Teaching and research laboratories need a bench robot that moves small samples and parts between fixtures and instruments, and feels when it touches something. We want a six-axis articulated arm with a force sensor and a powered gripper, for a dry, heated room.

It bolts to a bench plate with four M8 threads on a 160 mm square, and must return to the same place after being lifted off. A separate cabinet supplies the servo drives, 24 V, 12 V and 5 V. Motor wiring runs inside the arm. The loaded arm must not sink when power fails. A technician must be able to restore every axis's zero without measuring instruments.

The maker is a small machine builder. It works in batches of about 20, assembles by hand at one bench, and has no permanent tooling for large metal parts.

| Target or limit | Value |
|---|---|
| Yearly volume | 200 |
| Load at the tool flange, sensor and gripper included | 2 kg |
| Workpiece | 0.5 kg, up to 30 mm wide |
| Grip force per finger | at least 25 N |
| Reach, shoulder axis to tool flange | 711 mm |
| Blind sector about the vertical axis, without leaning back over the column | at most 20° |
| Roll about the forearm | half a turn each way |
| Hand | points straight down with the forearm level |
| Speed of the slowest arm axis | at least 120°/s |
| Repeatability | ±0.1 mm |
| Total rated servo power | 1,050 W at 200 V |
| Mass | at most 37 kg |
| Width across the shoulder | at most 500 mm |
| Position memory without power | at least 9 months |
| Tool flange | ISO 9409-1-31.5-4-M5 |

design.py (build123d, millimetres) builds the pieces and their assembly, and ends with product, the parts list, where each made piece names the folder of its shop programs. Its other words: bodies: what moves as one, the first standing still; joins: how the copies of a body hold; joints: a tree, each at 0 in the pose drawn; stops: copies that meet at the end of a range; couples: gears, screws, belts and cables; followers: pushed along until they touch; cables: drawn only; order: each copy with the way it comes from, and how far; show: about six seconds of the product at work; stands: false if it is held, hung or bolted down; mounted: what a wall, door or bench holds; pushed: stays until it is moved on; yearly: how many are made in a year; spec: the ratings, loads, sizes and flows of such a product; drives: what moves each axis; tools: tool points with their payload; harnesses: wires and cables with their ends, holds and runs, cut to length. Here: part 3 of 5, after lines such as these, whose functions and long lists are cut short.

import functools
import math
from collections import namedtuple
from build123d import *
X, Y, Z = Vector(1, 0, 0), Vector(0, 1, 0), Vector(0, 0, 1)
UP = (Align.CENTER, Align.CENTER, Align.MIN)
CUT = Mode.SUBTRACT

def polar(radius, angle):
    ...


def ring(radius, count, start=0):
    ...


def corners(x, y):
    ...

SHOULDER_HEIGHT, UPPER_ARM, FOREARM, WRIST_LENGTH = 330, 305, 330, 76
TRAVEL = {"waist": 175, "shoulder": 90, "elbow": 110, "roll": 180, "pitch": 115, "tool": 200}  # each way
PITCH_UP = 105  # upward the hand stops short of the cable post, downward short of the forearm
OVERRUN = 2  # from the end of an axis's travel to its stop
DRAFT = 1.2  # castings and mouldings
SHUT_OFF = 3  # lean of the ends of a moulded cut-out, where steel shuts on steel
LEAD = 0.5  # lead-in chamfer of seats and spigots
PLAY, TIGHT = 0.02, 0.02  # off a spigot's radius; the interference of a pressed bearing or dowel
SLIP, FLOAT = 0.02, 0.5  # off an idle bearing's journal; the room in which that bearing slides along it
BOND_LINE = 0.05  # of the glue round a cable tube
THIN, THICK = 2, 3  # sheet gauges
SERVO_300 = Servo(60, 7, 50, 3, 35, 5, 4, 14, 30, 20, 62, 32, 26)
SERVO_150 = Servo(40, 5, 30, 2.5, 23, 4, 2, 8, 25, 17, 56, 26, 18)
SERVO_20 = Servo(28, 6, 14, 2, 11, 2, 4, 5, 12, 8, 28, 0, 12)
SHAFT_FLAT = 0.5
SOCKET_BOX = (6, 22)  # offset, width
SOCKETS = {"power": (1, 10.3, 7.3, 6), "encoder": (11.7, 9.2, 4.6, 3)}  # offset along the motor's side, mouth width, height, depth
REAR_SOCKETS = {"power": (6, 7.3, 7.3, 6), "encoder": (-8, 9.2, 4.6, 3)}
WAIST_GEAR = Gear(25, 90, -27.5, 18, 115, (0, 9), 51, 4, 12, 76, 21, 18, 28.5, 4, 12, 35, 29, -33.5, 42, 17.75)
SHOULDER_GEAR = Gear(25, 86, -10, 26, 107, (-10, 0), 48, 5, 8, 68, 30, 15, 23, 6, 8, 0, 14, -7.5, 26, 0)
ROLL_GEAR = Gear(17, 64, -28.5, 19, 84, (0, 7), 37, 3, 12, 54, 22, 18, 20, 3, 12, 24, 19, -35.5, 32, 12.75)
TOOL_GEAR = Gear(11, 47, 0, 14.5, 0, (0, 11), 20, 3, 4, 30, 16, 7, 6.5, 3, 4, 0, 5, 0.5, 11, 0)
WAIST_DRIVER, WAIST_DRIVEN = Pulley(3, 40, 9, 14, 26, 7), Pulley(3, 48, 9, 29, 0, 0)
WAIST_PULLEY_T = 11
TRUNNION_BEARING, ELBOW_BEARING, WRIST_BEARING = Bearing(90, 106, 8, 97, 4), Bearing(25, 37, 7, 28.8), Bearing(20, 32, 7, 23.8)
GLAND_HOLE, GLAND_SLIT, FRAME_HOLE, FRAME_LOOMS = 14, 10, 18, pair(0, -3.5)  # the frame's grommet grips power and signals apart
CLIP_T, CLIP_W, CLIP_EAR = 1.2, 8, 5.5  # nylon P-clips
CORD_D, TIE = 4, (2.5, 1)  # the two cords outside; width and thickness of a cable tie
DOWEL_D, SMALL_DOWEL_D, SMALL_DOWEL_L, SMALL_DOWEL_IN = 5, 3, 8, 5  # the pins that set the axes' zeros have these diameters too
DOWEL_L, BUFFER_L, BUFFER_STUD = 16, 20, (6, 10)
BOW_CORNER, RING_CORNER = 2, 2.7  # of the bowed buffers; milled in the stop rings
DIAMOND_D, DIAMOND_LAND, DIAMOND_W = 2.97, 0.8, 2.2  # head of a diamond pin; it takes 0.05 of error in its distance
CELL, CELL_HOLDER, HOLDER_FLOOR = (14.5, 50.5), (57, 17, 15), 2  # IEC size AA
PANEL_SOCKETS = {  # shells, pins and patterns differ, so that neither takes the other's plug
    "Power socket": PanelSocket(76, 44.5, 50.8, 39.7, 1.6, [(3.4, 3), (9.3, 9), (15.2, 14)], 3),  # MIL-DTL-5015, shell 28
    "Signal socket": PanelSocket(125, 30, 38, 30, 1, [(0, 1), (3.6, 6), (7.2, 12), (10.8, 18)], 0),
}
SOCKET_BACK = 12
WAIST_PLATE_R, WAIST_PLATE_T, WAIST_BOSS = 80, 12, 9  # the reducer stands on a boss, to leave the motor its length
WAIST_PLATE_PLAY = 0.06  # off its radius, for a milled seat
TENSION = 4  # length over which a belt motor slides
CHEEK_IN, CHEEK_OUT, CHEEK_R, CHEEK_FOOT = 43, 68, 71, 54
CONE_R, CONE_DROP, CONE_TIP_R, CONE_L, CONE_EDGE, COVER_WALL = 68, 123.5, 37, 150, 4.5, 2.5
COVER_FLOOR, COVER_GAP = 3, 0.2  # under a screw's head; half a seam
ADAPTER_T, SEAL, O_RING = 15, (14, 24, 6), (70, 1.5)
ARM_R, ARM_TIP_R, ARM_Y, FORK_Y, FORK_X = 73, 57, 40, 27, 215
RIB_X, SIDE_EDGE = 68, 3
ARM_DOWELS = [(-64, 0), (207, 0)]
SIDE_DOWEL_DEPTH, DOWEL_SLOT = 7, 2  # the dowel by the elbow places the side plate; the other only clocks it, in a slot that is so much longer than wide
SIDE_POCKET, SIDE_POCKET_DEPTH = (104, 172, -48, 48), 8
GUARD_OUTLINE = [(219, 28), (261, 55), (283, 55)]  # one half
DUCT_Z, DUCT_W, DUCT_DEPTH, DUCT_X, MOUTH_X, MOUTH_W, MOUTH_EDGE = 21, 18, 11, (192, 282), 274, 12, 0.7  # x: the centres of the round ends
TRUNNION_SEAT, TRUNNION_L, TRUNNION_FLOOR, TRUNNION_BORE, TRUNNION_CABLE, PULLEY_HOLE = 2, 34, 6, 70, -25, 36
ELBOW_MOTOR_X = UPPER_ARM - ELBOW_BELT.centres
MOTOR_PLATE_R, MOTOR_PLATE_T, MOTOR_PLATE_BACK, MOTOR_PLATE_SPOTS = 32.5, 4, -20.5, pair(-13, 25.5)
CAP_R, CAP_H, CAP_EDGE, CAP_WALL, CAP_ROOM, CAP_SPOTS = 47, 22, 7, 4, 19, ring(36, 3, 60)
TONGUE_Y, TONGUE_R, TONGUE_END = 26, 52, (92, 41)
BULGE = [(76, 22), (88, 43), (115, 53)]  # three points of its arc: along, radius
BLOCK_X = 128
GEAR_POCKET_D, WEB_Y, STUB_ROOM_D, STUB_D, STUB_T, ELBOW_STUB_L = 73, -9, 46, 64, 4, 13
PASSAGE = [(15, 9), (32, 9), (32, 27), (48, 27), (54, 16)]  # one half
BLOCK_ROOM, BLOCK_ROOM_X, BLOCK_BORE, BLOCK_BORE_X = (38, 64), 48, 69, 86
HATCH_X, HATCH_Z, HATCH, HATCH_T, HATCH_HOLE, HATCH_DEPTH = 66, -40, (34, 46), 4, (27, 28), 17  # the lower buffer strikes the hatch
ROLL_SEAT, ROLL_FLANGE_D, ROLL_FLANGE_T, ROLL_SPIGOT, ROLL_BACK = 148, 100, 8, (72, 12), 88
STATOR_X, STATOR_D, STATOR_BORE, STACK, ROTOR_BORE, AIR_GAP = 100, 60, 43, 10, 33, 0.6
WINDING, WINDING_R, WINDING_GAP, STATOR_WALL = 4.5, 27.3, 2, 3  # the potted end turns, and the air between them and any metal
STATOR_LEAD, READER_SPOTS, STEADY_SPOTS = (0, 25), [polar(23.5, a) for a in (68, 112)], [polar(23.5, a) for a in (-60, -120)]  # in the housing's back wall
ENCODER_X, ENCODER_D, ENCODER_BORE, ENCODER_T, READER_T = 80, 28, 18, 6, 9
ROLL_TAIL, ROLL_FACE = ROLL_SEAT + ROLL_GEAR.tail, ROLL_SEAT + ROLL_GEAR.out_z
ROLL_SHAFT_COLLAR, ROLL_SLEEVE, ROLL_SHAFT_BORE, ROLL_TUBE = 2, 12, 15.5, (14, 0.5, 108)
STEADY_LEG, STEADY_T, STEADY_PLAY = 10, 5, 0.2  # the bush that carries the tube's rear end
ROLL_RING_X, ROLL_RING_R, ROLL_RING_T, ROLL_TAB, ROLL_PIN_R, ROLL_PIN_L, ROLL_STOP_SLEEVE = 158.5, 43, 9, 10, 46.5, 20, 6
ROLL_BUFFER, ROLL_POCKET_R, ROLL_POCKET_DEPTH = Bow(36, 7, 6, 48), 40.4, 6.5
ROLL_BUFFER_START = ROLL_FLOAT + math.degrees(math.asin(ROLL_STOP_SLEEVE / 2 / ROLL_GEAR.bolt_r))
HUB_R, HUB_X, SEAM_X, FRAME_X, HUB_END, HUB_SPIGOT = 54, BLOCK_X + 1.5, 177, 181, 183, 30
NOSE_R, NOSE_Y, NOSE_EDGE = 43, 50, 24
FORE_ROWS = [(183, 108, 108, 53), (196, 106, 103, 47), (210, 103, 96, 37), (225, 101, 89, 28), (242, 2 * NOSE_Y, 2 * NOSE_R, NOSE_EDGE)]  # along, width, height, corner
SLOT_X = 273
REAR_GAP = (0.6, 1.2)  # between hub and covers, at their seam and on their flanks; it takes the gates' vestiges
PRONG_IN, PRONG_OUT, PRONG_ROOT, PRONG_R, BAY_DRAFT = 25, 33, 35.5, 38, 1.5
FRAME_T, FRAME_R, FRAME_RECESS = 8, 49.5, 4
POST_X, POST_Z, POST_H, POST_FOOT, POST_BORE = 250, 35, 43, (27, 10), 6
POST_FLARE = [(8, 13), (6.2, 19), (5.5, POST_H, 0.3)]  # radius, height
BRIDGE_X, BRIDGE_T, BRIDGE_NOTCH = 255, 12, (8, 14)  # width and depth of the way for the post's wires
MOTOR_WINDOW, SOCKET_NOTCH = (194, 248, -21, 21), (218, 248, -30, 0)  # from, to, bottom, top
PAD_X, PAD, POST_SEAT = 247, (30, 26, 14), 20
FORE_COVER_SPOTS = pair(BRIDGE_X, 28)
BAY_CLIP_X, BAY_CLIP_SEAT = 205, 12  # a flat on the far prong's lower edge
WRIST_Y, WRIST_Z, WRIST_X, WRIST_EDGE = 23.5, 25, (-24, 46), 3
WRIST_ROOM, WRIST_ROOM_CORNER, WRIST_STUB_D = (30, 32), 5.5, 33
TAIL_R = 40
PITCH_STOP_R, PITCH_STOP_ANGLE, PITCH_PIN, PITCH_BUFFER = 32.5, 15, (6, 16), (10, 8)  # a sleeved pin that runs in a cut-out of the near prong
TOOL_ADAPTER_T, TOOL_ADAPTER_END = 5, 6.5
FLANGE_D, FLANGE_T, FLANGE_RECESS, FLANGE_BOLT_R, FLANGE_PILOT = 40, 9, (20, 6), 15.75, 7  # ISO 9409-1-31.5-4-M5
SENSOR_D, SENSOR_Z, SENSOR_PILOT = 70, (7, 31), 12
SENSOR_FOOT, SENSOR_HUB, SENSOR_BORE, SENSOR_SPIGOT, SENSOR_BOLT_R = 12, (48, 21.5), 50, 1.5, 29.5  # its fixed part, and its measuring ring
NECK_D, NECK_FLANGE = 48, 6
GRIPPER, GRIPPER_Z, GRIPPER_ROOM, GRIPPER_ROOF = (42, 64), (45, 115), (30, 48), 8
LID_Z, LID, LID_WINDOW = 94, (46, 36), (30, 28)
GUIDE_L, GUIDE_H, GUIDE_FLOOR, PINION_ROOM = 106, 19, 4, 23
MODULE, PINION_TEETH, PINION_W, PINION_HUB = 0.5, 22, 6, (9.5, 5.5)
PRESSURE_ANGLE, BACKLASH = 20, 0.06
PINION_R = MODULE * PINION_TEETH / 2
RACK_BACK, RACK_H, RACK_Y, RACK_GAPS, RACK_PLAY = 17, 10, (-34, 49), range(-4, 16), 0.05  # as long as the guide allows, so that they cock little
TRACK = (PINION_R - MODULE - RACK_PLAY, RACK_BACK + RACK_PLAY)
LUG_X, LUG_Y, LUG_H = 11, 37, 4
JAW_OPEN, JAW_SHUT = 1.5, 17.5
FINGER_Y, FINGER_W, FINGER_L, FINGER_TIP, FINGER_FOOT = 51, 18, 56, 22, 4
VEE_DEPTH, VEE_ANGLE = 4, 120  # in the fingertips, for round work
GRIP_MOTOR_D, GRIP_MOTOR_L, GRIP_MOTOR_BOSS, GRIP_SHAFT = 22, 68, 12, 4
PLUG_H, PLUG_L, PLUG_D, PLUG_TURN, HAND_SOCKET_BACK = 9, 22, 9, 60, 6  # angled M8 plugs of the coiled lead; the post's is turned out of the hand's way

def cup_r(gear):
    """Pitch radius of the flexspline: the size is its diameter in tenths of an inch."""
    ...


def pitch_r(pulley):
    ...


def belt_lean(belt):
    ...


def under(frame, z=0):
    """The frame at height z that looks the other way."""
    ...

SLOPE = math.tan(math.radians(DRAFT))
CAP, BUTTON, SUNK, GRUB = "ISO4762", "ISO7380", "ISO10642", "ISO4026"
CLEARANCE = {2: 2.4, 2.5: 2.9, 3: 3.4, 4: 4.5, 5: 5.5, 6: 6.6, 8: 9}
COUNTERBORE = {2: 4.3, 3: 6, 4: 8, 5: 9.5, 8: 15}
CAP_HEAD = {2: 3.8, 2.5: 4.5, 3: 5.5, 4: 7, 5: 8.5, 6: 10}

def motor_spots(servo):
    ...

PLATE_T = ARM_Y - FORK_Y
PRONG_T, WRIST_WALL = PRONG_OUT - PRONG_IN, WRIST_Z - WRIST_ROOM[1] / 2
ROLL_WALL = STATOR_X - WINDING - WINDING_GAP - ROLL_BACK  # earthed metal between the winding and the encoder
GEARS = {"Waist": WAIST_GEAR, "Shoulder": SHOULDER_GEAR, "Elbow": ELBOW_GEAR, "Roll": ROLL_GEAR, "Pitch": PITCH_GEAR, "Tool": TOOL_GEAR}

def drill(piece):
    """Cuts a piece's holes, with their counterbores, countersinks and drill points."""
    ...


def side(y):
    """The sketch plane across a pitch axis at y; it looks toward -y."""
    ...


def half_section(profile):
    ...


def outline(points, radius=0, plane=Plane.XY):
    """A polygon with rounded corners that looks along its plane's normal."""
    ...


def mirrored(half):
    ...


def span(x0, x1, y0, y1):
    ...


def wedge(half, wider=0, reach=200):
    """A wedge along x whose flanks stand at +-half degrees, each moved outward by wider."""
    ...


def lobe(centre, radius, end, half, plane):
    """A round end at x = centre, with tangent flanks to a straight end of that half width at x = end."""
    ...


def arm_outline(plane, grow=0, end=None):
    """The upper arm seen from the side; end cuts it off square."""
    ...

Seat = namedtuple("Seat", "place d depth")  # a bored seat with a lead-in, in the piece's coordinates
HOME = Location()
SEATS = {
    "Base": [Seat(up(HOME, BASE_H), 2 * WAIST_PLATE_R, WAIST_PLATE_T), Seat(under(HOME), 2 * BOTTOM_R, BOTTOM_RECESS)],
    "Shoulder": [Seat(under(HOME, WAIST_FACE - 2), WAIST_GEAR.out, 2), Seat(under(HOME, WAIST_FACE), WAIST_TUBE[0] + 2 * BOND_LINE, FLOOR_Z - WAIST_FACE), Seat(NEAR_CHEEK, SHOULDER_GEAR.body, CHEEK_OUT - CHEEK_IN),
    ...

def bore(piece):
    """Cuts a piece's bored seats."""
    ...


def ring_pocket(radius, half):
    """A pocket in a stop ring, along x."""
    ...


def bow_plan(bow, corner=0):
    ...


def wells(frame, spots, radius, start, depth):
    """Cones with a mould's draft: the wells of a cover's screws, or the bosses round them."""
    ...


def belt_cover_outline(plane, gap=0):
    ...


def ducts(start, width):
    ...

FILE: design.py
def side_plate_recesses():
    """What is milled into the inner face, with its depth: pocket, seat of the guard, cable ducts, and their mouths under the cap."""
    inner = side(-FORK_Y)
    with BuildSketch(inner) as guard:
        add(outline(mirrored(GUARD_OUTLINE), 6))
        offset(amount=0.3)
    return [(outline(span(*SIDE_POCKET), 9, inner), SIDE_POCKET_DEPTH), (guard.sketch, THICK), (ducts(DUCT_X[0], DUCT_W), DUCT_DEPTH), (ducts(MOUTH_X, MOUTH_W), PLATE_T)]


def dowel_slot():
    with BuildSketch(side(-FORK_Y)) as slot:
        with Locations(ARM_DOWELS[0]):
            SlotCenterToCenter(DOWEL_SLOT, DOWEL_D + 2 * PLAY)
    return slot.sketch


def make_side_plate():
    with BuildPart() as plate:
        extrude(arm_outline(side(-FORK_Y)), amount=PLATE_T)
        fillet(plate.faces().sort_by(Axis.Y)[0].edges(), SIDE_EDGE)
        for sketch, depth in side_plate_recesses():
            extrude(sketch, amount=depth, mode=CUT)
        chamfer(plate.edges(Select.LAST).filter_by(Plane.XZ), MOUTH_EDGE)
        extrude(dowel_slot(), amount=SIDE_DOWEL_DEPTH, mode=CUT)
        chamfer(plate.edges(Select.LAST).group_by(Axis.Y)[-1], LEAD)
        bore("Side plate")
        drill("Side plate")
    return plate.part


def make_cable_guard():
    with BuildPart() as guard:
        extrude(outline(mirrored(GUARD_OUTLINE), 6), amount=THICK)
        drill("Cable guard")
    return guard.part


def make_belt_cover():
    with BuildPart() as cover:
        extrude(belt_cover_outline(Plane.XY), amount=THIN)
        drill("Belt cover")
    return cover.part


def make_motor_plate():
    with BuildPart() as plate:
        with BuildSketch() as blank:
            with Locations((-ELBOW_MOTOR_X, 0)):
                Circle(MOTOR_PLATE_R)
            with Locations((MOTOR_PLATE_BACK, 0)):
                Rectangle(MOTOR_PLATE_R, 2 * MOTOR_PLATE_R, align=(Align.MAX, Align.CENTER), mode=CUT)
            fillet(blank.vertices().group_by(Axis.X)[0], 2)
            Circle(SERVO_150.pilot / 2 + 0.15, mode=CUT)
            with Locations(*MOTOR_PLATE_SPOTS):
                SlotCenterToCenter(TENSION, CLEARANCE[4], mode=CUT)
        extrude(amount=MOTOR_PLATE_T)
        drill("Motor plate")
    return plate.part


def make_elbow_cap():
    with BuildPart() as cap:
        Cylinder(CAP_R, CAP_H, align=UP)
        fillet(cap.edges().sort_by(Axis.Z)[-1], CAP_EDGE)
        with BuildSketch() as room:
            Circle(CAP_R - CAP_WALL)
            for x, y in CAP_SPOTS:  # a boss for each screw
                SlotCenterPoint((1.5 * x, 1.5 * y), (x, y), 11, mode=CUT)
            fillet([v for v in room.vertices() if abs(math.hypot(v.X, v.Y) - CAP_R + CAP_WALL) < 0.01 and abs(v.Y) > 1], 4.5)
        extrude(amount=CAP_ROOM, mode=CUT)
        drill("Elbow cap")
    return cap.part


# ---------------------------------------------------------------- elbow block
def block_skin(stock=0):
    """The tongue that swings in the fork, swelling into the round seat of the roll drive."""
    with BuildPart() as skin:
        tongue = lobe(0, TONGUE_R, *TONGUE_END, side(0)).face()
        for half in (tongue, -tongue):
            extrude(half, amount=TONGUE_Y + stock, taper=DRAFT)
        with BuildSketch(Plane.XY):
            with BuildLine():
                ThreePointArc(*BULGE)
                Polyline(BULGE[2], (BLOCK_X + 2 * stock, BULGE[2][1]), (BLOCK_X + 2 * stock, 0), (BULGE[0][0], 0), BULGE[0])
            make_face()
        revolve(axis=Axis.X)
    return skin.part


def block_room(past):
    with BuildPart() as room:
        with BuildSketch(Plane.YZ.offset(BLOCK_ROOM_X)):
            RectangleRounded(*BLOCK_ROOM, 15)
        extrude(amount=BLOCK_BORE_X + 6 - BLOCK_ROOM_X)
        fillet(room.faces().sort_by(Axis.X)[0].edges(), 3)
        with BuildSketch(Plane.YZ.offset(BLOCK_BORE_X)):
            Circle(BLOCK_BORE / 2)
        extrude(amount=BLOCK_X + past - BLOCK_BORE_X)
        fillet(room.edges().filter_by(GeomType.CIRCLE).group_by(SortBy.RADIUS)[-1].sort_by(Axis.X)[0], 2)
    return room.part


def block_passage():
    return outline(mirrored(PASSAGE), 3.3, side(WEB_Y))


def hatch_hole():
    return outline(corners(HATCH_HOLE[0] / 2, HATCH_HOLE[1] / 2), 6.5, Plane((HATCH_X, 0, HATCH_Z)))


def make_elbow_block():
    with BuildPart() as block:
        add(block_skin())
        add(block_room(1), mode=CUT)
        extrude(block_passage(), amount=TONGUE_Y, mode=CUT)
        with BuildSketch(Plane((HATCH_X, 0, HATCH_Z))):
            Rectangle(HATCH[0] + 1, 3 * TONGUE_Y)
        extrude(amount=-10, mode=CUT)
        extrude(hatch_hole(), amount=HATCH_DEPTH, mode=CUT)
        bore("Elbow block")
        drill("Elbow block")
    return block.part


def make_elbow_hatch():
    with BuildPart() as hatch:
        with BuildSketch():
            RectangleRounded(*HATCH, 3)
        extrude(amount=HATCH_T)
        drill("Elbow hatch")
    return hatch.part


def make_tube_steady():
    """A bush on two legs; its flared mouth covers the tube's edge."""
    bush, mouth, end = ROLL_TUBE[0] / 2 + STEADY_PLAY, ROLL_TUBE[0] / 2 - ROLL_TUBE[1], ROLL_BACK - FRAME_X + ROLL_TUBE[2] + 0.5
    with BuildPart() as steady:
        with Locations(*STEADY_SPOTS):
            Cylinder(3.5, STEADY_LEG, align=UP)
        with BuildSketch(Plane.XY.offset(STEADY_LEG)):
            for x, y in STEADY_SPOTS:
                SlotCenterPoint((x / 2, y / 2), (x, y), 7)
            Circle(bush + 6)
        extrude(amount=STEADY_T)
        with Locations((0, 0, STEADY_LEG)):
            Cylinder(bush + 2.5, end + 2.5 - STEADY_LEG, align=UP)
        revolve(half_section([(0, STEADY_LEG), (bush + 1, STEADY_LEG), (bush, STEADY_LEG + 1), (bush, end), (mouth, end), (mouth, end + 1), (mouth + 1.5, end + 2.5), (0, end + 2.5)]), Axis.Z, mode=CUT)
        drill("Tube steady")
    return steady.part


def make_roll_stop_ring():
    with BuildPart() as stop:
        with BuildSketch() as plan:
            Circle(ROLL_RING_R)
            Rectangle(ROLL_TAB, ROLL_PIN_R + DOWEL_D / 2, align=(Align.CENTER, Align.MAX))
            fillet([v for v in plan.vertices() if -ROLL_RING_R < v.Y < -1], RING_CORNER)
            Circle(ROLL_GEAR.body / 2 + 0.15, mode=CUT)
        extrude(amount=ROLL_RING_T)
        with BuildSketch():
            with PolarLocations(0, 2):
                add(ring_pocket(ROLL_POCKET_R, ROLL_BUFFER_START + ROLL_BUFFER.angle))
        extrude(amount=ROLL_POCKET_DEPTH, mode=CUT)
    return stop.part


def make_roll_buffer():
    with BuildPart() as buffer:
        extrude(bow_plan(ROLL_BUFFER, BOW_CORNER), amount=ROLL_BUFFER.height)
    return buffer.part


# ---------------------------------------------------------------- forearm and wrist
def frame_casting(stock=0):
    """Flange, two prongs and the bridge between the motor's bay and the wrist's fork; stock lies outside the prongs and on the flange."""
    front, end = FRAME_X + FRAME_T, FOREARM + 2 * PRONG_R
    plan = outline(mirrored([(FRAME_X - stock, FRAME_R + 2), (front + stock, FRAME_R + 2), (front + stock, PRONG_OUT + stock), (end, PRONG_OUT + stock)])).face()
    with BuildPart() as frame:
        for half in (plan, -plan):
            extrude(half, amount=PRONG_R + 1, taper=DRAFT if stock else 0)
        extrude(lobe(FOREARM, PRONG_R, FRAME_X - 5, PRONG_ROOT, side(0)), amount=2 * FRAME_R, both=True, mode=Mode.INTERSECT)
        revolve(outline(span(0, front + stock, FRAME_R, 2 * FRAME_R)), Axis.X, mode=CUT)
        for x0, x1 in ((front, BRIDGE_X - BRIDGE_T / 2), (BRIDGE_X + BRIDGE_T / 2, end)):
            bay = outline(span(x0, x1, -PRONG_IN, PRONG_IN), 3).face()
            for half in (bay, -bay):
                extrude(half, amount=PRONG_R + 1, taper=-BAY_DRAFT, mode=CUT)
    return frame.part


def frame_window(window):
    return outline(span(*window), 5.5, side(0))

def pitch_stop_way():
    """The cut-out in the near prong's rim, whose ends stop the wrist."""
    top, bottom = PITCH_STOP_ANGLE + PITCH_UP + OVERRUN, PITCH_STOP_ANGLE - TRAVEL["pitch"] - OVERRUN
    with BuildSketch(side(0).shift_origin((FOREARM, 0, 0))) as way:
        Circle(1.5 * PRONG_R)
        Circle(PITCH_STOP_R - PITCH_BUFFER[0] / 2 - 1, mode=CUT)
        add(wedge(180 - (top - bottom) / 2, -PITCH_BUFFER[0] / 2), rotation=180 + (top + bottom) / 2, mode=CUT)
        fillet([v for v in way.vertices() if v.X < 0 and math.hypot(v.X, v.Y) < PITCH_STOP_R], 4.5)
    return way.sketch


def bridge_notch():
    with BuildSketch(Plane.XY.offset(POST_Z)) as notch:
        SlotCenterPoint((POST_X - 3, 0), (POST_X, 0), BRIDGE_NOTCH[0])
    return notch.sketch


def make_forearm_frame():
    with BuildPart() as frame:
        add(frame_casting())
        extrude(frame_window(MOTOR_WINDOW), amount=PRONG_OUT, both=True, mode=CUT)
        extrude(frame_window(SOCKET_NOTCH), amount=-PRONG_OUT, mode=CUT)
        extrude(pitch_stop_way(), amount=PRONG_OUT, mode=CUT)
        extrude(bridge_notch(), amount=-BRIDGE_NOTCH[1], mode=CUT)
        with Locations(*[(BRIDGE_X, 0, way * (POST_Z + 5)) for way in (1, -1)]):  # seats of the post and the pad
            Box(POST_SEAT, 3 * PRONG_OUT, 10, mode=CUT)
        with Locations((BAY_CLIP_X, PRONG_OUT, -POST_Z - 5)):
            Box(BAY_CLIP_SEAT, 3 * PRONG_T, 10, mode=CUT)
        bore("Forearm frame")
        drill("Forearm frame")
    return frame.part


def forearm_section(x, width, height, corner, wall):
    """The right half of a cross-section, with draft toward the flank."""
    seam, flank, top = wall - COVER_GAP, wall - width / 2, height / 2 - wall
    with BuildSketch(Plane.YZ.offset(x)) as section:
        add(outline(mirrored([(seam, top + seam * SLOPE), (flank, top + flank * SLOPE)])))
        fillet(section.vertices().group_by(Axis.X)[0], corner - wall)
    return section.sketch


def forearm_skin(wall=0):
    """Round at the roll joint, flowing into a flat flank and a nose that is round about the pitch axis."""
    sections = [forearm_section(*row, wall) for row in FORE_ROWS]
    with BuildPart() as skin:
        loft(sections)
        extrude(sections[0], amount=SEAM_X - wall - FORE_ROWS[0][0])
        extrude(sections[-1], amount=FOREARM - FORE_ROWS[-1][0])
        revolve(forearm_section(FOREARM, *FORE_ROWS[-1][1:], wall).face().split(Plane.XY), Axis((FOREARM, 0, 0), Y), 180)
    return skin.part


def notch(x0, x1, depth, corner):
    """Plan of a cut-out that is open toward the covers' seam."""
    lean = (depth + 10) * math.tan(math.radians(SHUT_OFF))
    return outline([(x0 - lean, 10), (x0, -depth), (x1, -depth), (x1 + lean, 10)], corner)


def forearm_cutouts():
    """The ways through a forearm cover for the wrist, the pad and the cable post."""
    with BuildPart() as cutouts:
        extrude(notch(SLOT_X, FOREARM + 2 * NOSE_R, PRONG_IN, 4), amount=2 * HUB_R, both=True)
        extrude(notch(PAD_X - PAD[0] / 2 - 0.5, PAD_X + PAD[0] / 2 + 0.5, PAD[1] / 2 + 0.5, 4.5), amount=-2 * HUB_R)
        with Locations((POST_X, 0, POST_Z)):
            Cylinder(POST_FOOT[0] / 2 + 0.5, 2 * HUB_R - POST_Z, align=UP)
    return cutouts.part


def forearm_envelope():
    with BuildPart() as envelope:
        add(forearm_skin())
        extrude(outline([(SEAM_X + REAR_GAP[0], 1), (SEAM_X + REAR_GAP[1], -HUB_R - 1), (HUB_X, -HUB_R - 1), (HUB_X, 1)]), amount=HUB_R + 1, both=True, mode=CUT)
        add(wells(side(-PRONG_OUT).location, FORE_COVER_SPOTS, COUNTERBORE[3] / 2, COVER_FLOOR, NOSE_EDGE), mode=CUT)
    return envelope.part


@functools.cache
def make_forearm_cover_right():
    with BuildPart() as room:
        add(forearm_skin(COVER_WALL))
        add(wells(side(-PRONG_OUT).location, FORE_COVER_SPOTS, COUNTERBORE[3] / 2 + 1.5, 0, NOSE_EDGE), mode=CUT)
    with BuildPart() as cover:
        add(forearm_envelope())
        add(room.part, mode=CUT)
        add(forearm_cutouts(), mode=CUT)
        drill("Forearm cover right")
    return cover.part


def make_forearm_cover_left():
    with BuildPart() as cover:
        mirror(make_forearm_cover_right(), Plane.XZ)
    return cover.part


def make_forearm_pad():
    with BuildPart() as pad:
        with BuildSketch(Plane((PAD_X - BRIDGE_X, 0, 0))):
            RectangleRounded(*PAD[:2], 4)
        extrude(amount=PAD[2])
        fillet(pad.edges().group_by(Axis.Z)[-1], 1.5)
        drill("Forearm pad")
    return pad.part


def make_wrist_housing():
    with BuildPart() as housing:
        with BuildSketch(Plane.YZ.offset(WRIST_X[0])):
            RectangleRounded(2 * WRIST_Y, 2 * WRIST_Z, WRIST_EDGE)
            RectangleRounded(*WRIST_ROOM, WRIST_ROOM_CORNER, mode=CUT)
        extrude(amount=WRIST_X[1] - WRIST_X[0])
        bore("Wrist housing")
        drill("Wrist housing")
    return housing.part


def wrist_tail(wall):
    with BuildPart() as tail:
        with BuildSketch(Plane.YZ.offset(WRIST_X[0])):
            RectangleRounded(2 * (WRIST_Y - wall), 2 * (WRIST_Z - wall), WRIST_EDGE)
        extrude(amount=-TAIL_R)
        Cylinder(TAIL_R - wall, 3 * WRIST_Y, rotation=(90, 0, 0), mode=Mode.INTERSECT)
    return tail.part


def make_wrist_cap():
    with BuildPart() as room:
        add(wrist_tail(2))
        with Locations(*[(-TAIL_R, 0, way * WRIST_Z) for way in (1, -1)]):  # screw bosses
            Box(TAIL_R, 10, 2 * WRIST_Z - WRIST_ROOM[1], mode=CUT)
    with BuildPart() as cap:
        add(wrist_tail(0))
        add(room.part, mode=CUT)
        drill("Wrist cap")
    return cap.part


# ---------------------------------------------------------------- gripper
def gripper_window():
    return outline(corners(LID_WINDOW[0] / 2, LID_WINDOW[1] / 2), 5.5, Plane((0, 0, LID_Z - GRIPPER_Z[0]), x_dir=Y, z_dir=-X))


def make_gripper_body():
    height = GRIPPER_Z[1] - GRIPPER_Z[0]
    with BuildPart() as body:
        with BuildSketch():
            RectangleRounded(*GRIPPER, 8)
        extrude(amount=height)
        with BuildSketch(Plane.XY.offset(GRIPPER_ROOF)):
            RectangleRounded(*GRIPPER_ROOM, 8.5)
        extrude(amount=height, mode=CUT)
        extrude(gripper_window(), amount=GRIPPER[0] / 2, mode=CUT)
        drill("Gripper body")
    return body.part


def make_gripper_lid():
    with BuildPart() as lid:
        with BuildSketch():
            RectangleRounded(*LID, 3)
        extrude(amount=THIN)
        drill("Gripper lid")
    return lid.part


def make_gripper_guide():
    inner, outer = TRACK
    with BuildPart() as guide:
        with BuildSketch():
            RectangleRounded(GRIPPER[0], GUIDE_L, 2)
        extrude(amount=GUIDE_H)
        with Locations(*[(way * (inner + outer) / 2, 0, GUIDE_H - RACK_H) for way in (1, -1)]):
            Box(outer - inner, GUIDE_L, RACK_H, align=UP, mode=CUT)
        with Locations((0, 0, GUIDE_FLOOR)):
            Cylinder(PINION_ROOM / 2, GUIDE_H, align=UP, mode=CUT)
        drill("Gripper guide")
    return guide.part


def make_guide_cover():
    with BuildPart() as cover:
        with BuildSketch():
            RectangleRounded(GRIPPER[0], GUIDE_L, 2)
            with PolarLocations(0, 2):  # the slots' ends stop the jaws
                add(outline(span(LUG_X - 0.4, RACK_BACK + 0.4, LUG_Y - JAW_SHUT, RACK_Y[1] + JAW_OPEN)), mode=CUT)
        extrude(amount=THICK)
        drill("Guide cover")
    return cover.part


def make_rack():
    flank = math.tan(math.radians(PRESSURE_ANGLE))
    half = math.pi * MODULE / 4 + BACKLASH / 2
    with BuildPart() as rack:
        extrude(outline(span(PINION_R - MODULE, RACK_BACK, *RACK_Y), plane=Plane.XY.offset(-RACK_PLAY)), amount=2 * RACK_PLAY - RACK_H)
        extrude(outline(span(LUG_X, RACK_BACK, LUG_Y, RACK_Y[1]), plane=Plane.XY.offset(LUG_H)), amount=-LUG_H - RACK_PLAY)
        with BuildSketch():
            with Locations(*[(PINION_R, k * math.pi * MODULE) for k in RACK_GAPS]):
                Polygon(*mirrored([(-MODULE, -half - MODULE * flank), (1.25 * MODULE, -half + 1.25 * MODULE * flank)]), align=None)
        extrude(amount=-RACK_H, mode=CUT)
        drill("Rack")
    return rack.part


def make_pinion():
    base_r = PINION_R * math.cos(math.radians(PRESSURE_ANGLE))
    root_r, tip_r, step = PINION_R - 1.25 * MODULE, PINION_R + MODULE, 360 / PINION_TEETH

    def involute(radius):
        angle = math.acos(base_r / radius)
        return math.degrees(math.tan(angle) - angle)

    half = step / 4 - math.degrees(BACKLASH / 2 / PINION_R) + involute(PINION_R)
    with BuildPart() as pinion:
        Cylinder(PINION_HUB[0] / 2, PINION_HUB[1], align=UP)
        with BuildSketch(Plane.XY.offset(PINION_HUB[1])):
            with BuildLine():
                for k in range(PINION_TEETH):
                    flanks = [[polar(r, k * step + way * (half - involute(r))) for r in (base_r, PINION_R, tip_r)] for way in (-1, 1)]
                    for way, flank in zip((-1, 1), flanks):
                        Line(polar(root_r, k * step + way * half), flank[0])
                        ThreePointArc(*flank)
                    Line(flanks[0][2], flanks[1][2])
                    Line(polar(root_r, k * step + half), polar(root_r, (k + 1) * step - half))
            make_face()
        extrude(amount=PINION_W, dir=Z)
        Hole(GRIP_SHAFT / 2)
        drill("Pinion")
    return pinion.part


def make_finger():
    shape = [(LUG_Y, 0), (FINGER_Y, 0), (FINGER_Y, FINGER_L), (JAW_SHUT, FINGER_L), (JAW_SHUT, FINGER_L - FINGER_TIP), (LUG_Y, FINGER_L - FINGER_TIP)]
    with BuildPart() as finger:
        with BuildSketch(Plane.YZ) as profile:
            Polygon(*shape, align=None)
            fillet([v for v in profile.vertices() if math.dist((v.X, v.Y), shape[-1]) < 0.01], 4.5)  # cutter's radius
        extrude(amount=FINGER_W / 2, both=True)
        extrude(outline(span(0, RACK_BACK + 1, LUG_Y, FINGER_Y)), amount=FINGER_FOOT)
        with BuildSketch():
            with Locations((0, JAW_SHUT + VEE_DEPTH)):
                add(wedge(VEE_ANGLE / 2), rotation=-90)
        extrude(amount=FINGER_L, mode=CUT)
        drill("Finger")
    return finger.part


# ---------------------------------------------------------------- turned pieces
def shifted(profile, z):
    return [(r, height - z, *rest) for r, height, *rest in profile]


# Each profile runs from the lower end of the bore outward, up the outside and back down the bore.
JOURNAL_R, ELBOW_JOURNAL_R, WRIST_JOURNAL_R = ((bearing.bore - SLIP) / 2 for bearing in (TRUNNION_BEARING, ELBOW_BEARING, WRIST_BEARING))
TRUNNION_COLLAR, ELBOW_COLLAR, WRIST_COLLAR = CHEEK_OUT - ARM_Y + TRUNNION_SEAT, STUB_T + FORK_Y - TONGUE_Y - FLOAT, PRONG_OUT - WRIST_Y - FLOAT
PROFILES = {
    "Waist plate": [(WAIST_GEAR.body / 2, 0, LEAD), (WAIST_PLATE_R - WAIST_PLATE_PLAY, 0, LEAD), (WAIST_PLATE_R - WAIST_PLATE_PLAY, WAIST_PLATE_T, LEAD), (WAIST_GEAR.flange / 2, WAIST_PLATE_T),
                    (WAIST_GEAR.flange / 2, WAIST_PLATE_T + WAIST_BOSS, LEAD), (WAIST_GEAR.body / 2, WAIST_PLATE_T + WAIST_BOSS, LEAD)],
    "Shoulder adapter": [(SERVO_300.pilot / 2, 0, LEAD), (SHOULDER_GEAR.flange / 2, 0, LEAD), (SHOULDER_GEAR.flange / 2, ADAPTER_T, LEAD), (cup_r(SHOULDER_GEAR) + 0.2 - PLAY, ADAPTER_T),
                         (cup_r(SHOULDER_GEAR) + 0.2 - PLAY, ADAPTER_T + 2, LEAD), (9, ADAPTER_T + 2, LEAD), (9, SERVO_300.pilot_h + 0.5 + SEAL[2]), (SEAL[1] / 2, SERVO_300.pilot_h + 0.5 + SEAL[2]),
                         (SEAL[1] / 2, SERVO_300.pilot_h + 0.5, LEAD), (SERVO_300.pilot / 2, SERVO_300.pilot_h + 0.5)],
    "Trunnion": [(10, 0), (JOURNAL_R, 0, LEAD), (JOURNAL_R, TRUNNION_COLLAR), (JOURNAL_R + 3, TRUNNION_COLLAR), (JOURNAL_R + 3, TRUNNION_L, LEAD),
                 (TRUNNION_BORE / 2, TRUNNION_L, LEAD), (TRUNNION_BORE / 2, TRUNNION_FLOOR), (10, TRUNNION_FLOOR)],
    "Elbow stub": [(9.5, 0, 2), (STUB_D / 2 - PLAY, 0, LEAD), (STUB_D / 2 - PLAY, STUB_T), (14, STUB_T), (14, ELBOW_COLLAR), (ELBOW_JOURNAL_R, ELBOW_COLLAR),
                   (ELBOW_JOURNAL_R, ELBOW_STUB_L, LEAD), (9.5, ELBOW_STUB_L, 1.5)],
    "Roll housing": shifted([(11, ROLL_BACK, LEAD), (STATOR_D / 2 + STATOR_WALL, ROLL_BACK, 1), (STATOR_D / 2 + STATOR_WALL, BLOCK_X - ROLL_SPIGOT[1]), (ROLL_SPIGOT[0] / 2 - PLAY, BLOCK_X - ROLL_SPIGOT[1], LEAD),
                             (ROLL_SPIGOT[0] / 2 - PLAY, BLOCK_X), (ROLL_FLANGE_D / 2, BLOCK_X, LEAD), (ROLL_FLANGE_D / 2, BLOCK_X + ROLL_FLANGE_T, LEAD), (ROLL_GEAR.flange / 2 - 0.5, BLOCK_X + ROLL_FLANGE_T),
                             (ROLL_GEAR.flange / 2 - 0.5, ROLL_SEAT, LEAD), (ROLL_GEAR.body / 2, ROLL_SEAT, LEAD), (ROLL_GEAR.body / 2, ROLL_SEAT + ROLL_GEAR.back - 0.5),
                             (STATOR_D / 2, ROLL_SEAT + ROLL_GEAR.back - 0.5, LEAD), (STATOR_D / 2, STATOR_X), (WINDING_R + WINDING_GAP, STATOR_X), (WINDING_R + WINDING_GAP, ROLL_BACK + ROLL_WALL),
                             (11, ROLL_BACK + ROLL_WALL)], BLOCK_X),
    "Roll shaft": shifted([(ROLL_SHAFT_BORE / 2, ENCODER_X - 1, LEAD), (ENCODER_BORE / 2 - PLAY, ENCODER_X - 1, 0.3), (ENCODER_BORE / 2 - PLAY, ENCODER_X + ENCODER_T), (9.8, ENCODER_X + ENCODER_T),
                           (9.8, ROLL_TAIL - ROLL_SLEEVE), (ROTOR_BORE / 2 - PLAY, ROLL_TAIL - ROLL_SLEEVE, LEAD), (ROTOR_BORE / 2 - PLAY, STATOR_X + STACK + 0.5), (18, STATOR_X + STACK + 0.5, 0.3),
                           (18, ROLL_TAIL + ROLL_SHAFT_COLLAR, LEAD), (ROLL_GEAR.hub / 2, ROLL_TAIL + ROLL_SHAFT_COLLAR, LEAD), (ROLL_GEAR.hub / 2, ROLL_TAIL), (ROLL_SHAFT_BORE / 2, ROLL_TAIL, LEAD)], ROLL_TAIL),
    "Roll hub": shifted([(HUB_R - 3, HUB_X, LEAD), (HUB_R, HUB_X, 1.5), (HUB_R, SEAM_X, LEAD), (HUB_R - 3, SEAM_X), (HUB_R - 3, FRAME_X, LEAD), (HUB_SPIGOT / 2 - PLAY, FRAME_X), (HUB_SPIGOT / 2 - PLAY, HUB_END, LEAD),
                         (ROLL_TUBE[0] / 2 - 0.5, HUB_END), (ROLL_TUBE[0] / 2 - 0.5, FRAME_X), (ROLL_TUBE[0] / 2 + BOND_LINE, FRAME_X), (ROLL_TUBE[0] / 2 + BOND_LINE, ROLL_FACE, LEAD),
                         (ROLL_GEAR.out / 2, ROLL_FACE), (ROLL_GEAR.out / 2, ROLL_FACE - 2, LEAD), (HUB_R - 3, ROLL_FACE - 2)], ROLL_FACE),
    "Wrist stub": [(7.5, -THICK, 2), (25, -THICK, LEAD), (25, 0), (WRIST_STUB_D / 2 - PLAY, 0), (WRIST_STUB_D / 2 - PLAY, PRONG_T, LEAD), (11.5, PRONG_T), (11.5, WRIST_COLLAR),
                   (WRIST_JOURNAL_R, WRIST_COLLAR), (WRIST_JOURNAL_R, PRONG_OUT - WRIST_Y + WRIST_BEARING.width, LEAD), (7.5, PRONG_OUT - WRIST_Y + WRIST_BEARING.width, 1)],
    "Cable post": [(POST_BORE / 2, 0), (POST_FOOT[0] / 2, 0, LEAD), (POST_FOOT[0] / 2, POST_FOOT[1]), *POST_FLARE, (POST_BORE / 2, POST_H)],
    "Tool adapter": [(SERVO_20.pilot / 2, 0, LEAD), (TOOL_GEAR.body / 2, 0, LEAD), (TOOL_GEAR.body / 2, TOOL_ADAPTER_T, LEAD), (cup_r(TOOL_GEAR) + 0.2 - PLAY, TOOL_ADAPTER_T),
                     (cup_r(TOOL_GEAR) + 0.2 - PLAY, TOOL_ADAPTER_END, 0.3), (SERVO_20.pilot / 2, TOOL_ADAPTER_END)],
    "Tool flange": [(0, -FLANGE_T - 2), (FLANGE_PILOT / 2 - PLAY, -FLANGE_T - 2, LEAD), (FLANGE_PILOT / 2 - PLAY, -FLANGE_T), (FLANGE_D / 2, -FLANGE_T, LEAD), (FLANGE_D / 2, 0, LEAD), (0, 0)],
    "Sensor plate": [(SENSOR_PILOT / 2, -2.5), (FLANGE_RECESS[0] / 2 - PLAY, -2.5, LEAD), (FLANGE_RECESS[0] / 2 - PLAY, 0), (SENSOR_D / 2, 0, LEAD), (SENSOR_D / 2, SENSOR_Z[0], LEAD), (SENSOR_PILOT / 2, SENSOR_Z[0], LEAD)],
    "Gripper adapter": [(SENSOR_PILOT / 2, -SENSOR_SPIGOT, LEAD), (SENSOR_BORE / 2 - PLAY, -SENSOR_SPIGOT, 0.3), (SENSOR_BORE / 2 - PLAY, 0), (SENSOR_D / 2 - 1.5, 0, LEAD), (SENSOR_D / 2 - 1.5, NECK_FLANGE, LEAD),
                        (NECK_D / 2, NECK_FLANGE), (NECK_D / 2, GRIPPER_Z[0] - SENSOR_Z[1], LEAD), (SENSOR_PILOT / 2, GRIPPER_Z[0] - SENSOR_Z[1])],
}
SEATS["Tool flange"] = [Seat(HOME, *FLANGE_RECESS)]


def turned(piece):
    """A piece that is revolved from its profile, then bored and drilled."""
    with BuildPart() as part:
        revolve(half_section(PROFILES[piece]), Axis.Z)
        if piece in SEATS:
            bore(piece)
        drill(piece)
    return part.part


def make_waist_plate():
    return turned("Waist plate")


def make_shoulder_adapter():
    return turned("Shoulder adapter")


def make_trunnion():
    return turned("Trunnion")


def make_elbow_stub():
    return turned("Elbow stub")


def make_roll_housing():
    return turned("Roll housing")


def make_roll_shaft():
    return turned("Roll shaft")


def make_roll_hub():
    return turned("Roll hub")


def make_wrist_stub():
    return turned("Wrist stub")


def make_cable_post():
    return turned("Cable post")


def make_tool_adapter():
    return turned("Tool adapter")


def make_tool_flange():
    return turned("Tool flange")


def make_sensor_plate():
    return turned("Sensor plate")


def make_gripper_adapter():
    return turned("Gripper adapter")


# ---------------------------------------------------------------- bought: servo motors, shaft up from the flange at z = 0
def servo_outline(servo, z, relieved=True):
    with BuildSketch(Plane.XY.offset(z)) as sketch:
        Rectangle(servo.frame, servo.frame)
        Circle(0.67 * servo.frame, mode=Mode.INTERSECT)
        if relieved and servo.brake:  # room for the screws and their key
            with PolarLocations(servo.bolt_r + 2, 4, 45):
                SlotCenterToCenter(4, 2 * servo.bolt + 0.5, mode=CUT)
    return sketch.sketch


def socket_mouth(servo, which):
    """The mouth of a motor's power or encoder socket; the plug comes out along its z."""
    if servo.brake:
        return Pos(SOCKETS[which][0], servo.frame / 2 + 4.5, -servo.stator - 6)
    return under(Pos(0, REAR_SOCKETS[which][0], -servo.stator - servo.encoder))


def make_servo_stator(servo):
    with BuildPart() as case:
        extrude(servo_outline(servo, 0, False), amount=-servo.flange)
        extrude(servo_outline(servo, -servo.flange), amount=servo.flange - servo.stator)
        Cylinder(servo.pilot / 2, servo.pilot_h, align=UP)
        chamfer(case.edges().sort_by(Axis.Z)[-1], LEAD)
        Hole(servo.shaft / 2 + 0.03)
        with Locations((0, 0, -servo.stator)):
            Cylinder(0.27 * servo.frame + 0.4, servo.stator - servo.flange, align=UP, mode=CUT)
        if servo.brake:
            with Locations(*motor_spots(servo)):
                Hole(CLEARANCE[servo.bolt] / 2)
        else:
            drill("Tool motor")
    return case.part


def make_servo_brake(servo):
    with BuildPart() as brake:
        extrude(servo_outline(servo, -servo.stator), amount=-servo.brake)
        Hole(servo.shaft / 2 + 0.03, 200)
        with Locations((0, 0, -servo.stator - 7)):  # room of the friction disc
            Cylinder(0.36 * servo.frame + 0.5, 3.4, mode=CUT)
        with Locations((SOCKET_BOX[0], servo.frame / 2 + 4.5, -servo.stator - 12)):
            Box(SOCKET_BOX[1], 9, 12)
        for which, (_, width, height, depth) in SOCKETS.items():
            with Locations(socket_mouth(servo, which)):
                Box(width, height, 2 * depth, mode=CUT)
    return brake.part


def make_servo_encoder(servo):
    top = -servo.stator - servo.brake
    with BuildPart() as encoder:
        with Locations((0, 0, top - servo.encoder)):
            Cylinder(0.47 * servo.frame, servo.encoder, align=UP)
        fillet(encoder.edges().sort_by(Axis.Z)[0], servo.frame / 25)
        with Locations((0, 0, top)):  # room of the code disc
            Cylinder(0.3 * servo.frame + 1, 10, mode=CUT)
        for which, (_, width, height, depth) in ({} if servo.brake else REAR_SOCKETS).items():
            with Locations(socket_mouth(servo, which)):
                Box(width, height, 2 * depth, mode=CUT)
    return encoder.part


def cut_flat(diameter, z0, z1):
    with Locations((diameter - SHAFT_FLAT, 0, z0)):
        Box(diameter, diameter, z1 - z0, align=UP, mode=CUT)


def make_servo_rotor(servo):
    tail = -servo.stator - servo.brake - 3
    with BuildPart() as rotor:
        with Locations((0, 0, tail)):
            Cylinder(servo.shaft / 2, servo.shaft_l - tail, align=UP)
            Cylinder(0.3 * servo.frame, 1, align=UP)  # code disc
        chamfer(rotor.edges().sort_by(Axis.Z)[-1], 0.3)
        with Locations((0, 0, 2 - servo.stator)):  # magnets
            Cylinder(0.27 * servo.frame, servo.stator - servo.flange - 4, align=UP)
        if servo.brake:
            with Locations((0, 0, -servo.stator - 7)):
                Cylinder(0.36 * servo.frame, 3)
        cut_flat(servo.shaft, servo.shaft_l - servo.flat_l, servo.shaft_l)
    return rotor.part


def make_roll_stator():
    r0, r1 = STATOR_BORE / 2, STATOR_D / 2
    with BuildPart() as stator:
        revolve(half_section([(r0, 0), (r0 + 1, 0), (r0 + 1, -WINDING, 1), (WINDING_R, -WINDING, 1), (WINDING_R, 0), (r1 - PLAY, 0, 0.3), (r1 - PLAY, STACK), (WINDING_R, STACK),
                              (WINDING_R, STACK + WINDING, 1), (r0 + 1, STACK + WINDING, 1), (r0 + 1, STACK), (r0, STACK)]), Axis.Z)
    return stator.part


def make_ring(inside, outside, z0, z1, edge=0.3):
    with BuildPart() as part:
        revolve(half_section([(r, z, edge) for r, z in span(inside / 2, outside / 2, z0, z1)]), Axis.Z)
    return part.part


READER_MOUTH = under(Pos(0, -20, ROLL_BACK - READER_T - ENCODER_X))


def make_roll_encoder_reader():
    with BuildPart() as reader:
        extrude(outline(span(-12, 12, -26, -ENCODER_D / 2 - 0.4), 2, Plane.XY.offset(ROLL_BACK - ENCODER_X)), amount=-READER_T)
        with Locations(READER_MOUTH):
            Box(*SOCKETS["encoder"][1:3], 2 * SOCKETS["encoder"][3], mode=CUT)
        drill("Roll encoder reader")
    return reader.part


# ---------------------------------------------------------------- bought: strain wave units
def race(gear, gap):
    """The vee in which the crossed rollers carry the output, from below."""
    r, low = gear.out / 2 + gap, gear.out_z - gear.out_t
    middle, size = (low + gear.front) / 2, min((gear.front - low) / 5, 2)
    return [(r, low - gap), (r, middle - size), (r + size, middle), (r, middle + size)]


def mesh_z(gear):
    """Where the wave generator presses the flexspline into the circular spline."""
    top = gear.out_z - gear.out_t
    low = gear.back + (top - gear.back) * 0.25 if gear.shaft else gear.tail + 0.16 * gear.size + 2
    return low, min(low + 0.4 * gear.size, top - 1)


def make_reducer(axis):
    gear = GEARS[axis]
    room = cup_r(gear) + 0.2
    floor = [(0, gear.back - 5), (gear.shaft / 2 + 0.05, gear.back - 5), (gear.shaft / 2 + 0.05, mesh_z(gear)[0] - 0.5), (room, mesh_z(gear)[0] - 0.5)]
    mouth = [(0, gear.back), (room + LEAD, gear.back), (room, gear.back + LEAD)]
    with BuildPart() as housing:
        revolve(half_section([(0, gear.back), (gear.body / 2, gear.back, LEAD), (gear.body / 2, gear.front, LEAD), (0, gear.front)]), Axis.Z)
        if gear.flange:
            with Locations((0, 0, gear.flange_z[0])):
                Cylinder(gear.flange / 2, gear.flange_z[1] - gear.flange_z[0], align=UP)
        revolve(half_section([*(floor if gear.shaft else mouth), (room, gear.out_z - gear.out_t - 0.1), *race(gear, 0.1), (gear.out / 2 + 0.1, gear.out_z), (0, gear.out_z)]), Axis.Z, mode=CUT)
        if gear is SHOULDER_GEAR:  # groove of the O-ring
            revolve(half_section(span(O_RING[0] / 2 - 0.25, O_RING[0] / 2 + 1.75, gear.back, gear.back + 1.2)), Axis.Z, mode=CUT)
        drill(f"{axis} reducer")
    return housing.part


def make_flexspline(axis):
    gear = GEARS[axis]
    inside, cup, low = gear.shaft / 2 + 0.1 if gear.hub_r else 0, cup_r(gear), gear.out_z - gear.out_t
    with BuildPart() as output:
        revolve(half_section([(inside, low), (cup - 0.6, low), (cup - 0.6, mesh_z(gear)[0]), (cup, mesh_z(gear)[0]), (cup, low), *race(gear, 0), (gear.out / 2, gear.out_z, LEAD), (inside, gear.out_z)]), Axis.Z)
        if gear is TOOL_GEAR:
            with Locations((0, 0, gear.out_z)):
                CounterSinkHole(FLANGE_PILOT / 2, FLANGE_PILOT / 2 + LEAD, 3, 90)
        drill(f"{axis} flexspline")
    return output.part


def make_wave_generator(axis):
    gear = GEARS[axis]
    low, high = mesh_z(gear)
    with BuildPart() as generator:
        with Locations((0, 0, low)):
            Cylinder(cup_r(gear) - 0.7, high - low, align=UP)
        with Locations((0, 0, gear.tail)):
            Cylinder((gear.shaft or gear.hub) / 2, (gear.out_z - 1 if gear.hub_r else high) - gear.tail, align=UP)
            if gear.hub_r:
                Cylinder(gear.hub / 2, gear.back - 0.4 - gear.tail, align=UP)
        chamfer(generator.edges().sort_by(Axis.Z)[0], 0.4)
        if gear.bore:
            Hole(gear.bore / 2)
        else:
            cut_flat(gear.shaft, gear.tail, gear.tail + 8)
        drill(f"{axis} wave generator")
    return generator.part


# ---------------------------------------------------------------- bought: belts and pulleys
def pulley_teeth(pulley):
    tip, step = pitch_r(pulley) - 0.127 * pulley.pitch, 360 / pulley.teeth
    root = tip - 0.42 * pulley.pitch
    return outline([polar(r, (k + share) * step) for k in range(pulley.teeth) for r, share in ((tip, -0.35), (root, -0.18), (root, 0.18), (tip, 0.35))])


def make_pulley(pulley, piece, flanges=(1, -1)):
    half = pulley.belt / 2 + 0.5
    with BuildPart() as wheel:
        extrude(pulley_teeth(pulley), amount=half, both=True)
        with Locations(*[(0, 0, way * (half + 0.4)) for way in flanges]):
            Cylinder(pitch_r(pulley) + 1.5, 0.8)
        if pulley.hub:
            with Locations((0, 0, -half - 0.8 - pulley.hub_l)):
                Cylinder(pulley.hub / 2, pulley.hub_l + 0.8, align=UP)
        Hole(pulley.bore / 2)
        drill(piece)
    return wheel.part


def make_waist_pulley():
    with BuildPart() as wheel:
        extrude(pulley_teeth(WAIST_DRIVEN), amount=WAIST_PULLEY_T / 2, both=True)
        with BuildSketch(Plane.XY.offset(WAIST_PULLEY_T / 2)):  # the collar centres it on the reducer's input
            Circle(WAIST_GEAR.hub / 2 + 3)
            Circle(WAIST_GEAR.hub / 2, mode=CUT)
        extrude(amount=3)
        Hole(WAIST_DRIVEN.bore / 2)
        drill("Waist pulley")
    return wheel.part


def make_belt(belt):
    r1, r2, lean, pitch = pitch_r(belt.driven), pitch_r(belt.driver), belt_lean(belt), belt.driver.pitch
    run, wrap = belt.centres * math.cos(lean), r2 * (math.pi - 2 * lean)

    def point(s, h):
        """The point s along the loop from the top of the driven pulley, h outside the pitch line."""
        if 0 <= s < run:
            return (r1 + h) * math.sin(lean) + s * math.cos(lean), (r1 + h) * math.cos(lean) - s * math.sin(lean)
        if run <= s < run + wrap:
            x, y = polar(r2 + h, 90 - math.degrees(lean + (s - run) / r2))
            return belt.centres + x, y
        if run + wrap <= s < 2 * run + wrap:
            x, y = point(min(2 * run + wrap - s, run - 1e-9), h)
            return x, -y
        return polar(r1 + h, 90 - math.degrees(lean + s / r1) if s < 0 else math.degrees(lean - (s - 2 * run - wrap) / r1) - 90)

    back = 0.25 * pitch
    tooth = ((-0.3, -0.127), (-0.13, -0.5), (0.13, -0.5), (0.3, -0.127))  # in pitches
    with BuildPart() as loop:
        with BuildSketch():
            with BuildLine():
                a, b, c, d = (point(s, back) for s in (0, run, run + wrap, 2 * run + wrap))
                ThreePointArc(a, (-r1 - back, 0), d)
                Line(d, c)
                ThreePointArc(c, (belt.centres + r2 + back, 0), b)
                Line(b, a)
            make_face()
            add(outline([point((k + u) * pitch, h * pitch) for k in range(belt.teeth) for u, h in tooth]), mode=CUT)
        extrude(amount=belt.driver.belt / 2, both=True)
    return loop.part


# ---------------------------------------------------------------- bought: small parts
def make_outer_ring(bearing):
    with BuildPart() as outer:
        add(make_ring(bearing.land + 0.1, bearing.outside, 0, bearing.width))
        if bearing.ball:  # the groove
            with Locations((0, 0, bearing.width / 2)):
                Torus((bearing.bore + bearing.outside) / 4, (bearing.ball + 0.1) / 2, mode=CUT)
    return outer.part


def make_inner_ring(bearing):
    with BuildPart() as inner:
        add(make_ring(bearing.bore, bearing.land, 0, bearing.width))
        if bearing.ball:
            with Locations((0, 0, bearing.width / 2)):
                Torus((bearing.bore + bearing.outside) / 4, bearing.ball / 2)
    return inner.part


def make_o_ring():
    with BuildPart() as seal:
        Torus(sum(O_RING) / 2, O_RING[1] / 2)
    return seal.part


@functools.cache
def make_screw(kind, m, length):
    r = m / 2
    head = {CAP: [(r, 0), (CAP_HEAD[m] / 2, 0), (CAP_HEAD[m] / 2, m, m / 10), (0, m)],
            BUTTON: [(r, 0), (0.95 * m, 0), (0.95 * m, 0.08 * m), (0.86 * m, 0.22 * m), (0.65 * m, 0.42 * m), (0.39 * m, 0.55 * m), (0, 0.55 * m)],
            SUNK: [(r, -0.62 * m), (1.12 * m, 0), (0, 0)], GRUB: [(r, 0), (0, 0)]}[kind]
    with BuildPart() as screw:
        revolve(half_section([(0, -length), (r, -length, 0.12 * m), *head]), Axis.Z)
        with BuildSketch(Plane.XY.offset(head[-1][1])):
            RegularPolygon({CAP: 0.4, GRUB: 0.25}.get(kind, 0.31) * m, 6, major_radius=False)
        extrude(amount=-(0.55 if kind == CAP else 0.35) * m, mode=CUT)
    return screw.part


def make_dowel(diameter, length):
    with BuildPart() as dowel:
        Cylinder(diameter / 2, length, align=UP)
        chamfer(dowel.edges().filter_by(GeomType.CIRCLE), LEAD)
    return dowel.part


def make_diamond_pin():
    """A round shank, and a head that is relieved along x down to two lands."""
    with BuildPart() as pin:
        revolve(half_section([(0, 0), (SMALL_DOWEL_D / 2, 0, LEAD), (SMALL_DOWEL_D / 2, SMALL_DOWEL_IN), (DIAMOND_D / 2, SMALL_DOWEL_IN), (DIAMOND_D / 2, SMALL_DOWEL_L, LEAD), (0, SMALL_DOWEL_L)]), Axis.Z)
        with BuildSketch(Plane.XY.offset(SMALL_DOWEL_IN)):
            tip = math.sqrt(DIAMOND_D ** 2 - DIAMOND_LAND ** 2) / 2 * DIAMOND_W / (DIAMOND_W - DIAMOND_LAND)
            Circle(SMALL_DOWEL_D)
            Polygon((DIAMOND_W / 2, 0), (0, tip), (-DIAMOND_W / 2, 0), (0, -tip), align=None, mode=CUT)
        extrude(amount=SMALL_DOWEL_L, mode=CUT)
    return pin.part


def grommet_rim(hole, panel):
    r, lip = hole / 2, hole / 2 + 1
    return [(lip, -1.5, 0.8), (lip, 0), (r, 0), (r, panel), (lip, panel), (lip, panel + 1.5, 0.8)]


def make_grommet(bundle, hole, panel):
    with BuildPart() as grommet:
        revolve(half_section([(bundle / 2, -1.5, LEAD), *grommet_rim(hole, panel), (bundle / 2, panel + 1.5, LEAD)]), Axis.Z)
    return grommet.part


def make_twin_grommet(bundle, hole, panel):
    with BuildPart() as grommet:
        revolve(half_section([(0, -1.5), *grommet_rim(hole, panel), (0, panel + 1.5)]), Axis.Z)
        with Locations(*FRAME_LOOMS):
            Hole(bundle / 2)
    return grommet.part


def make_bush(bundle, hole, length):
    with BuildPart() as bush:
        revolve(half_section([(bundle / 2, -length), (hole / 2, -length, 1), (hole / 2, 0), (hole / 2 + 2, 0), (hole / 2 + 2, 1.5, 1), (bundle / 2, 1.5)]), Axis.Z)
    return bush.part

def make_cord_tie():
    """It lashes the sensor's cord on top of the plug's nose."""
    width, band = TIE
    top = (PLUG_D + CORD_D) / 2
    angle = math.degrees(math.asin((PLUG_D - CORD_D) / 2 / top))
    with BuildPart() as tie:
        for grow, mode in ((band, Mode.ADD), (0, CUT)):
            (x0, y0), (x1, y1) = polar(PLUG_D / 2 + grow, angle), polar(CORD_D / 2 + grow, angle)
            with BuildSketch():
                Circle(PLUG_D / 2 + grow)
                with Locations((0, top)):
                    Circle(CORD_D / 2 + grow)
                add(outline([(x0, y0), (x1, top + y1), (-x1, top + y1), (-x0, y0)]))
            extrude(amount=width / 2, both=True, mode=mode)
        with Locations((0, top + CORD_D / 2 + 2, 0)):  # head
            Box(4.5, 3.5, 4.5)
    return tie.part


def make_clip(bundle):
    r = bundle / 2
    with BuildPart() as clip:
        with BuildSketch(Plane.XZ):
            Rectangle(r + CLIP_EAR + CLIP_W / 2, 2 * CLIP_T, align=(Align.MIN, Align.MIN))
            with Locations((0, r + CLIP_T)):
                Circle(r + CLIP_T)
                Circle(r, mode=CUT)
        extrude(amount=CLIP_W / 2, both=True)
        with Locations((r + CLIP_EAR, 0)):
            Hole(CLEARANCE[3] / 2)
    return clip.part


def make_buffer(diameter):
    m, length = BUFFER_STUD
    with BuildPart() as buffer:
        revolve(half_section([(0, -length), (m / 2, -length, LEAD), (m / 2, 0), (diameter / 2, 0), (diameter / 2, BUFFER_L, 1), (0, BUFFER_L)]), Axis.Z)
    return buffer.part


def make_battery():
    d, length = CELL
    with BuildPart() as cell:
        revolve(half_section([(0, 0), (d / 2, 0, LEAD), (d / 2, length - 1.5, LEAD), (2.5, length - 1.5), (2.5, length), (0, length)]), Axis.Z)
    return cell.part


def make_battery_holder():
    with BuildPart() as holder:
        Box(*CELL_HOLDER, align=UP)
        with Locations((0, 0, HOLDER_FLOOR)):
            Box(CELL[1], CELL[0], CELL[0], align=UP, mode=CUT)
        drill("Battery holder")
    return holder.part


def contacts(name):
    """Contacts of a round socket, ring by ring from the middle."""
    return [spot for radius, count in PANEL_SOCKETS[name].rings for spot in ring(radius, count)]


def make_panel_socket(name):
    size = PANEL_SOCKETS[name]
    r = size.shell / 2
    with BuildPart() as socket:
        with BuildSketch():
            RectangleRounded(size.flange, size.flange, 4)
        extrude(amount=THICK)
        revolve(half_section([(0, -SOCKET_BACK), (r, -SOCKET_BACK, LEAD), (r, 18, LEAD), (r - 2, 18), (r - 2, 6), (0, 6)]), Axis.Z)
        for k, (x, y) in enumerate(contacts(name)):
            with Locations((x, y, 6)):  # the earth pins make first
                Cylinder(size.pin / 2, 10 if k < size.leading else 8, align=UP)
        with Locations((0, r - 2, 6)):  # key
            Box(2, 2, 11, align=UP)
        drill(name)
    return socket.part
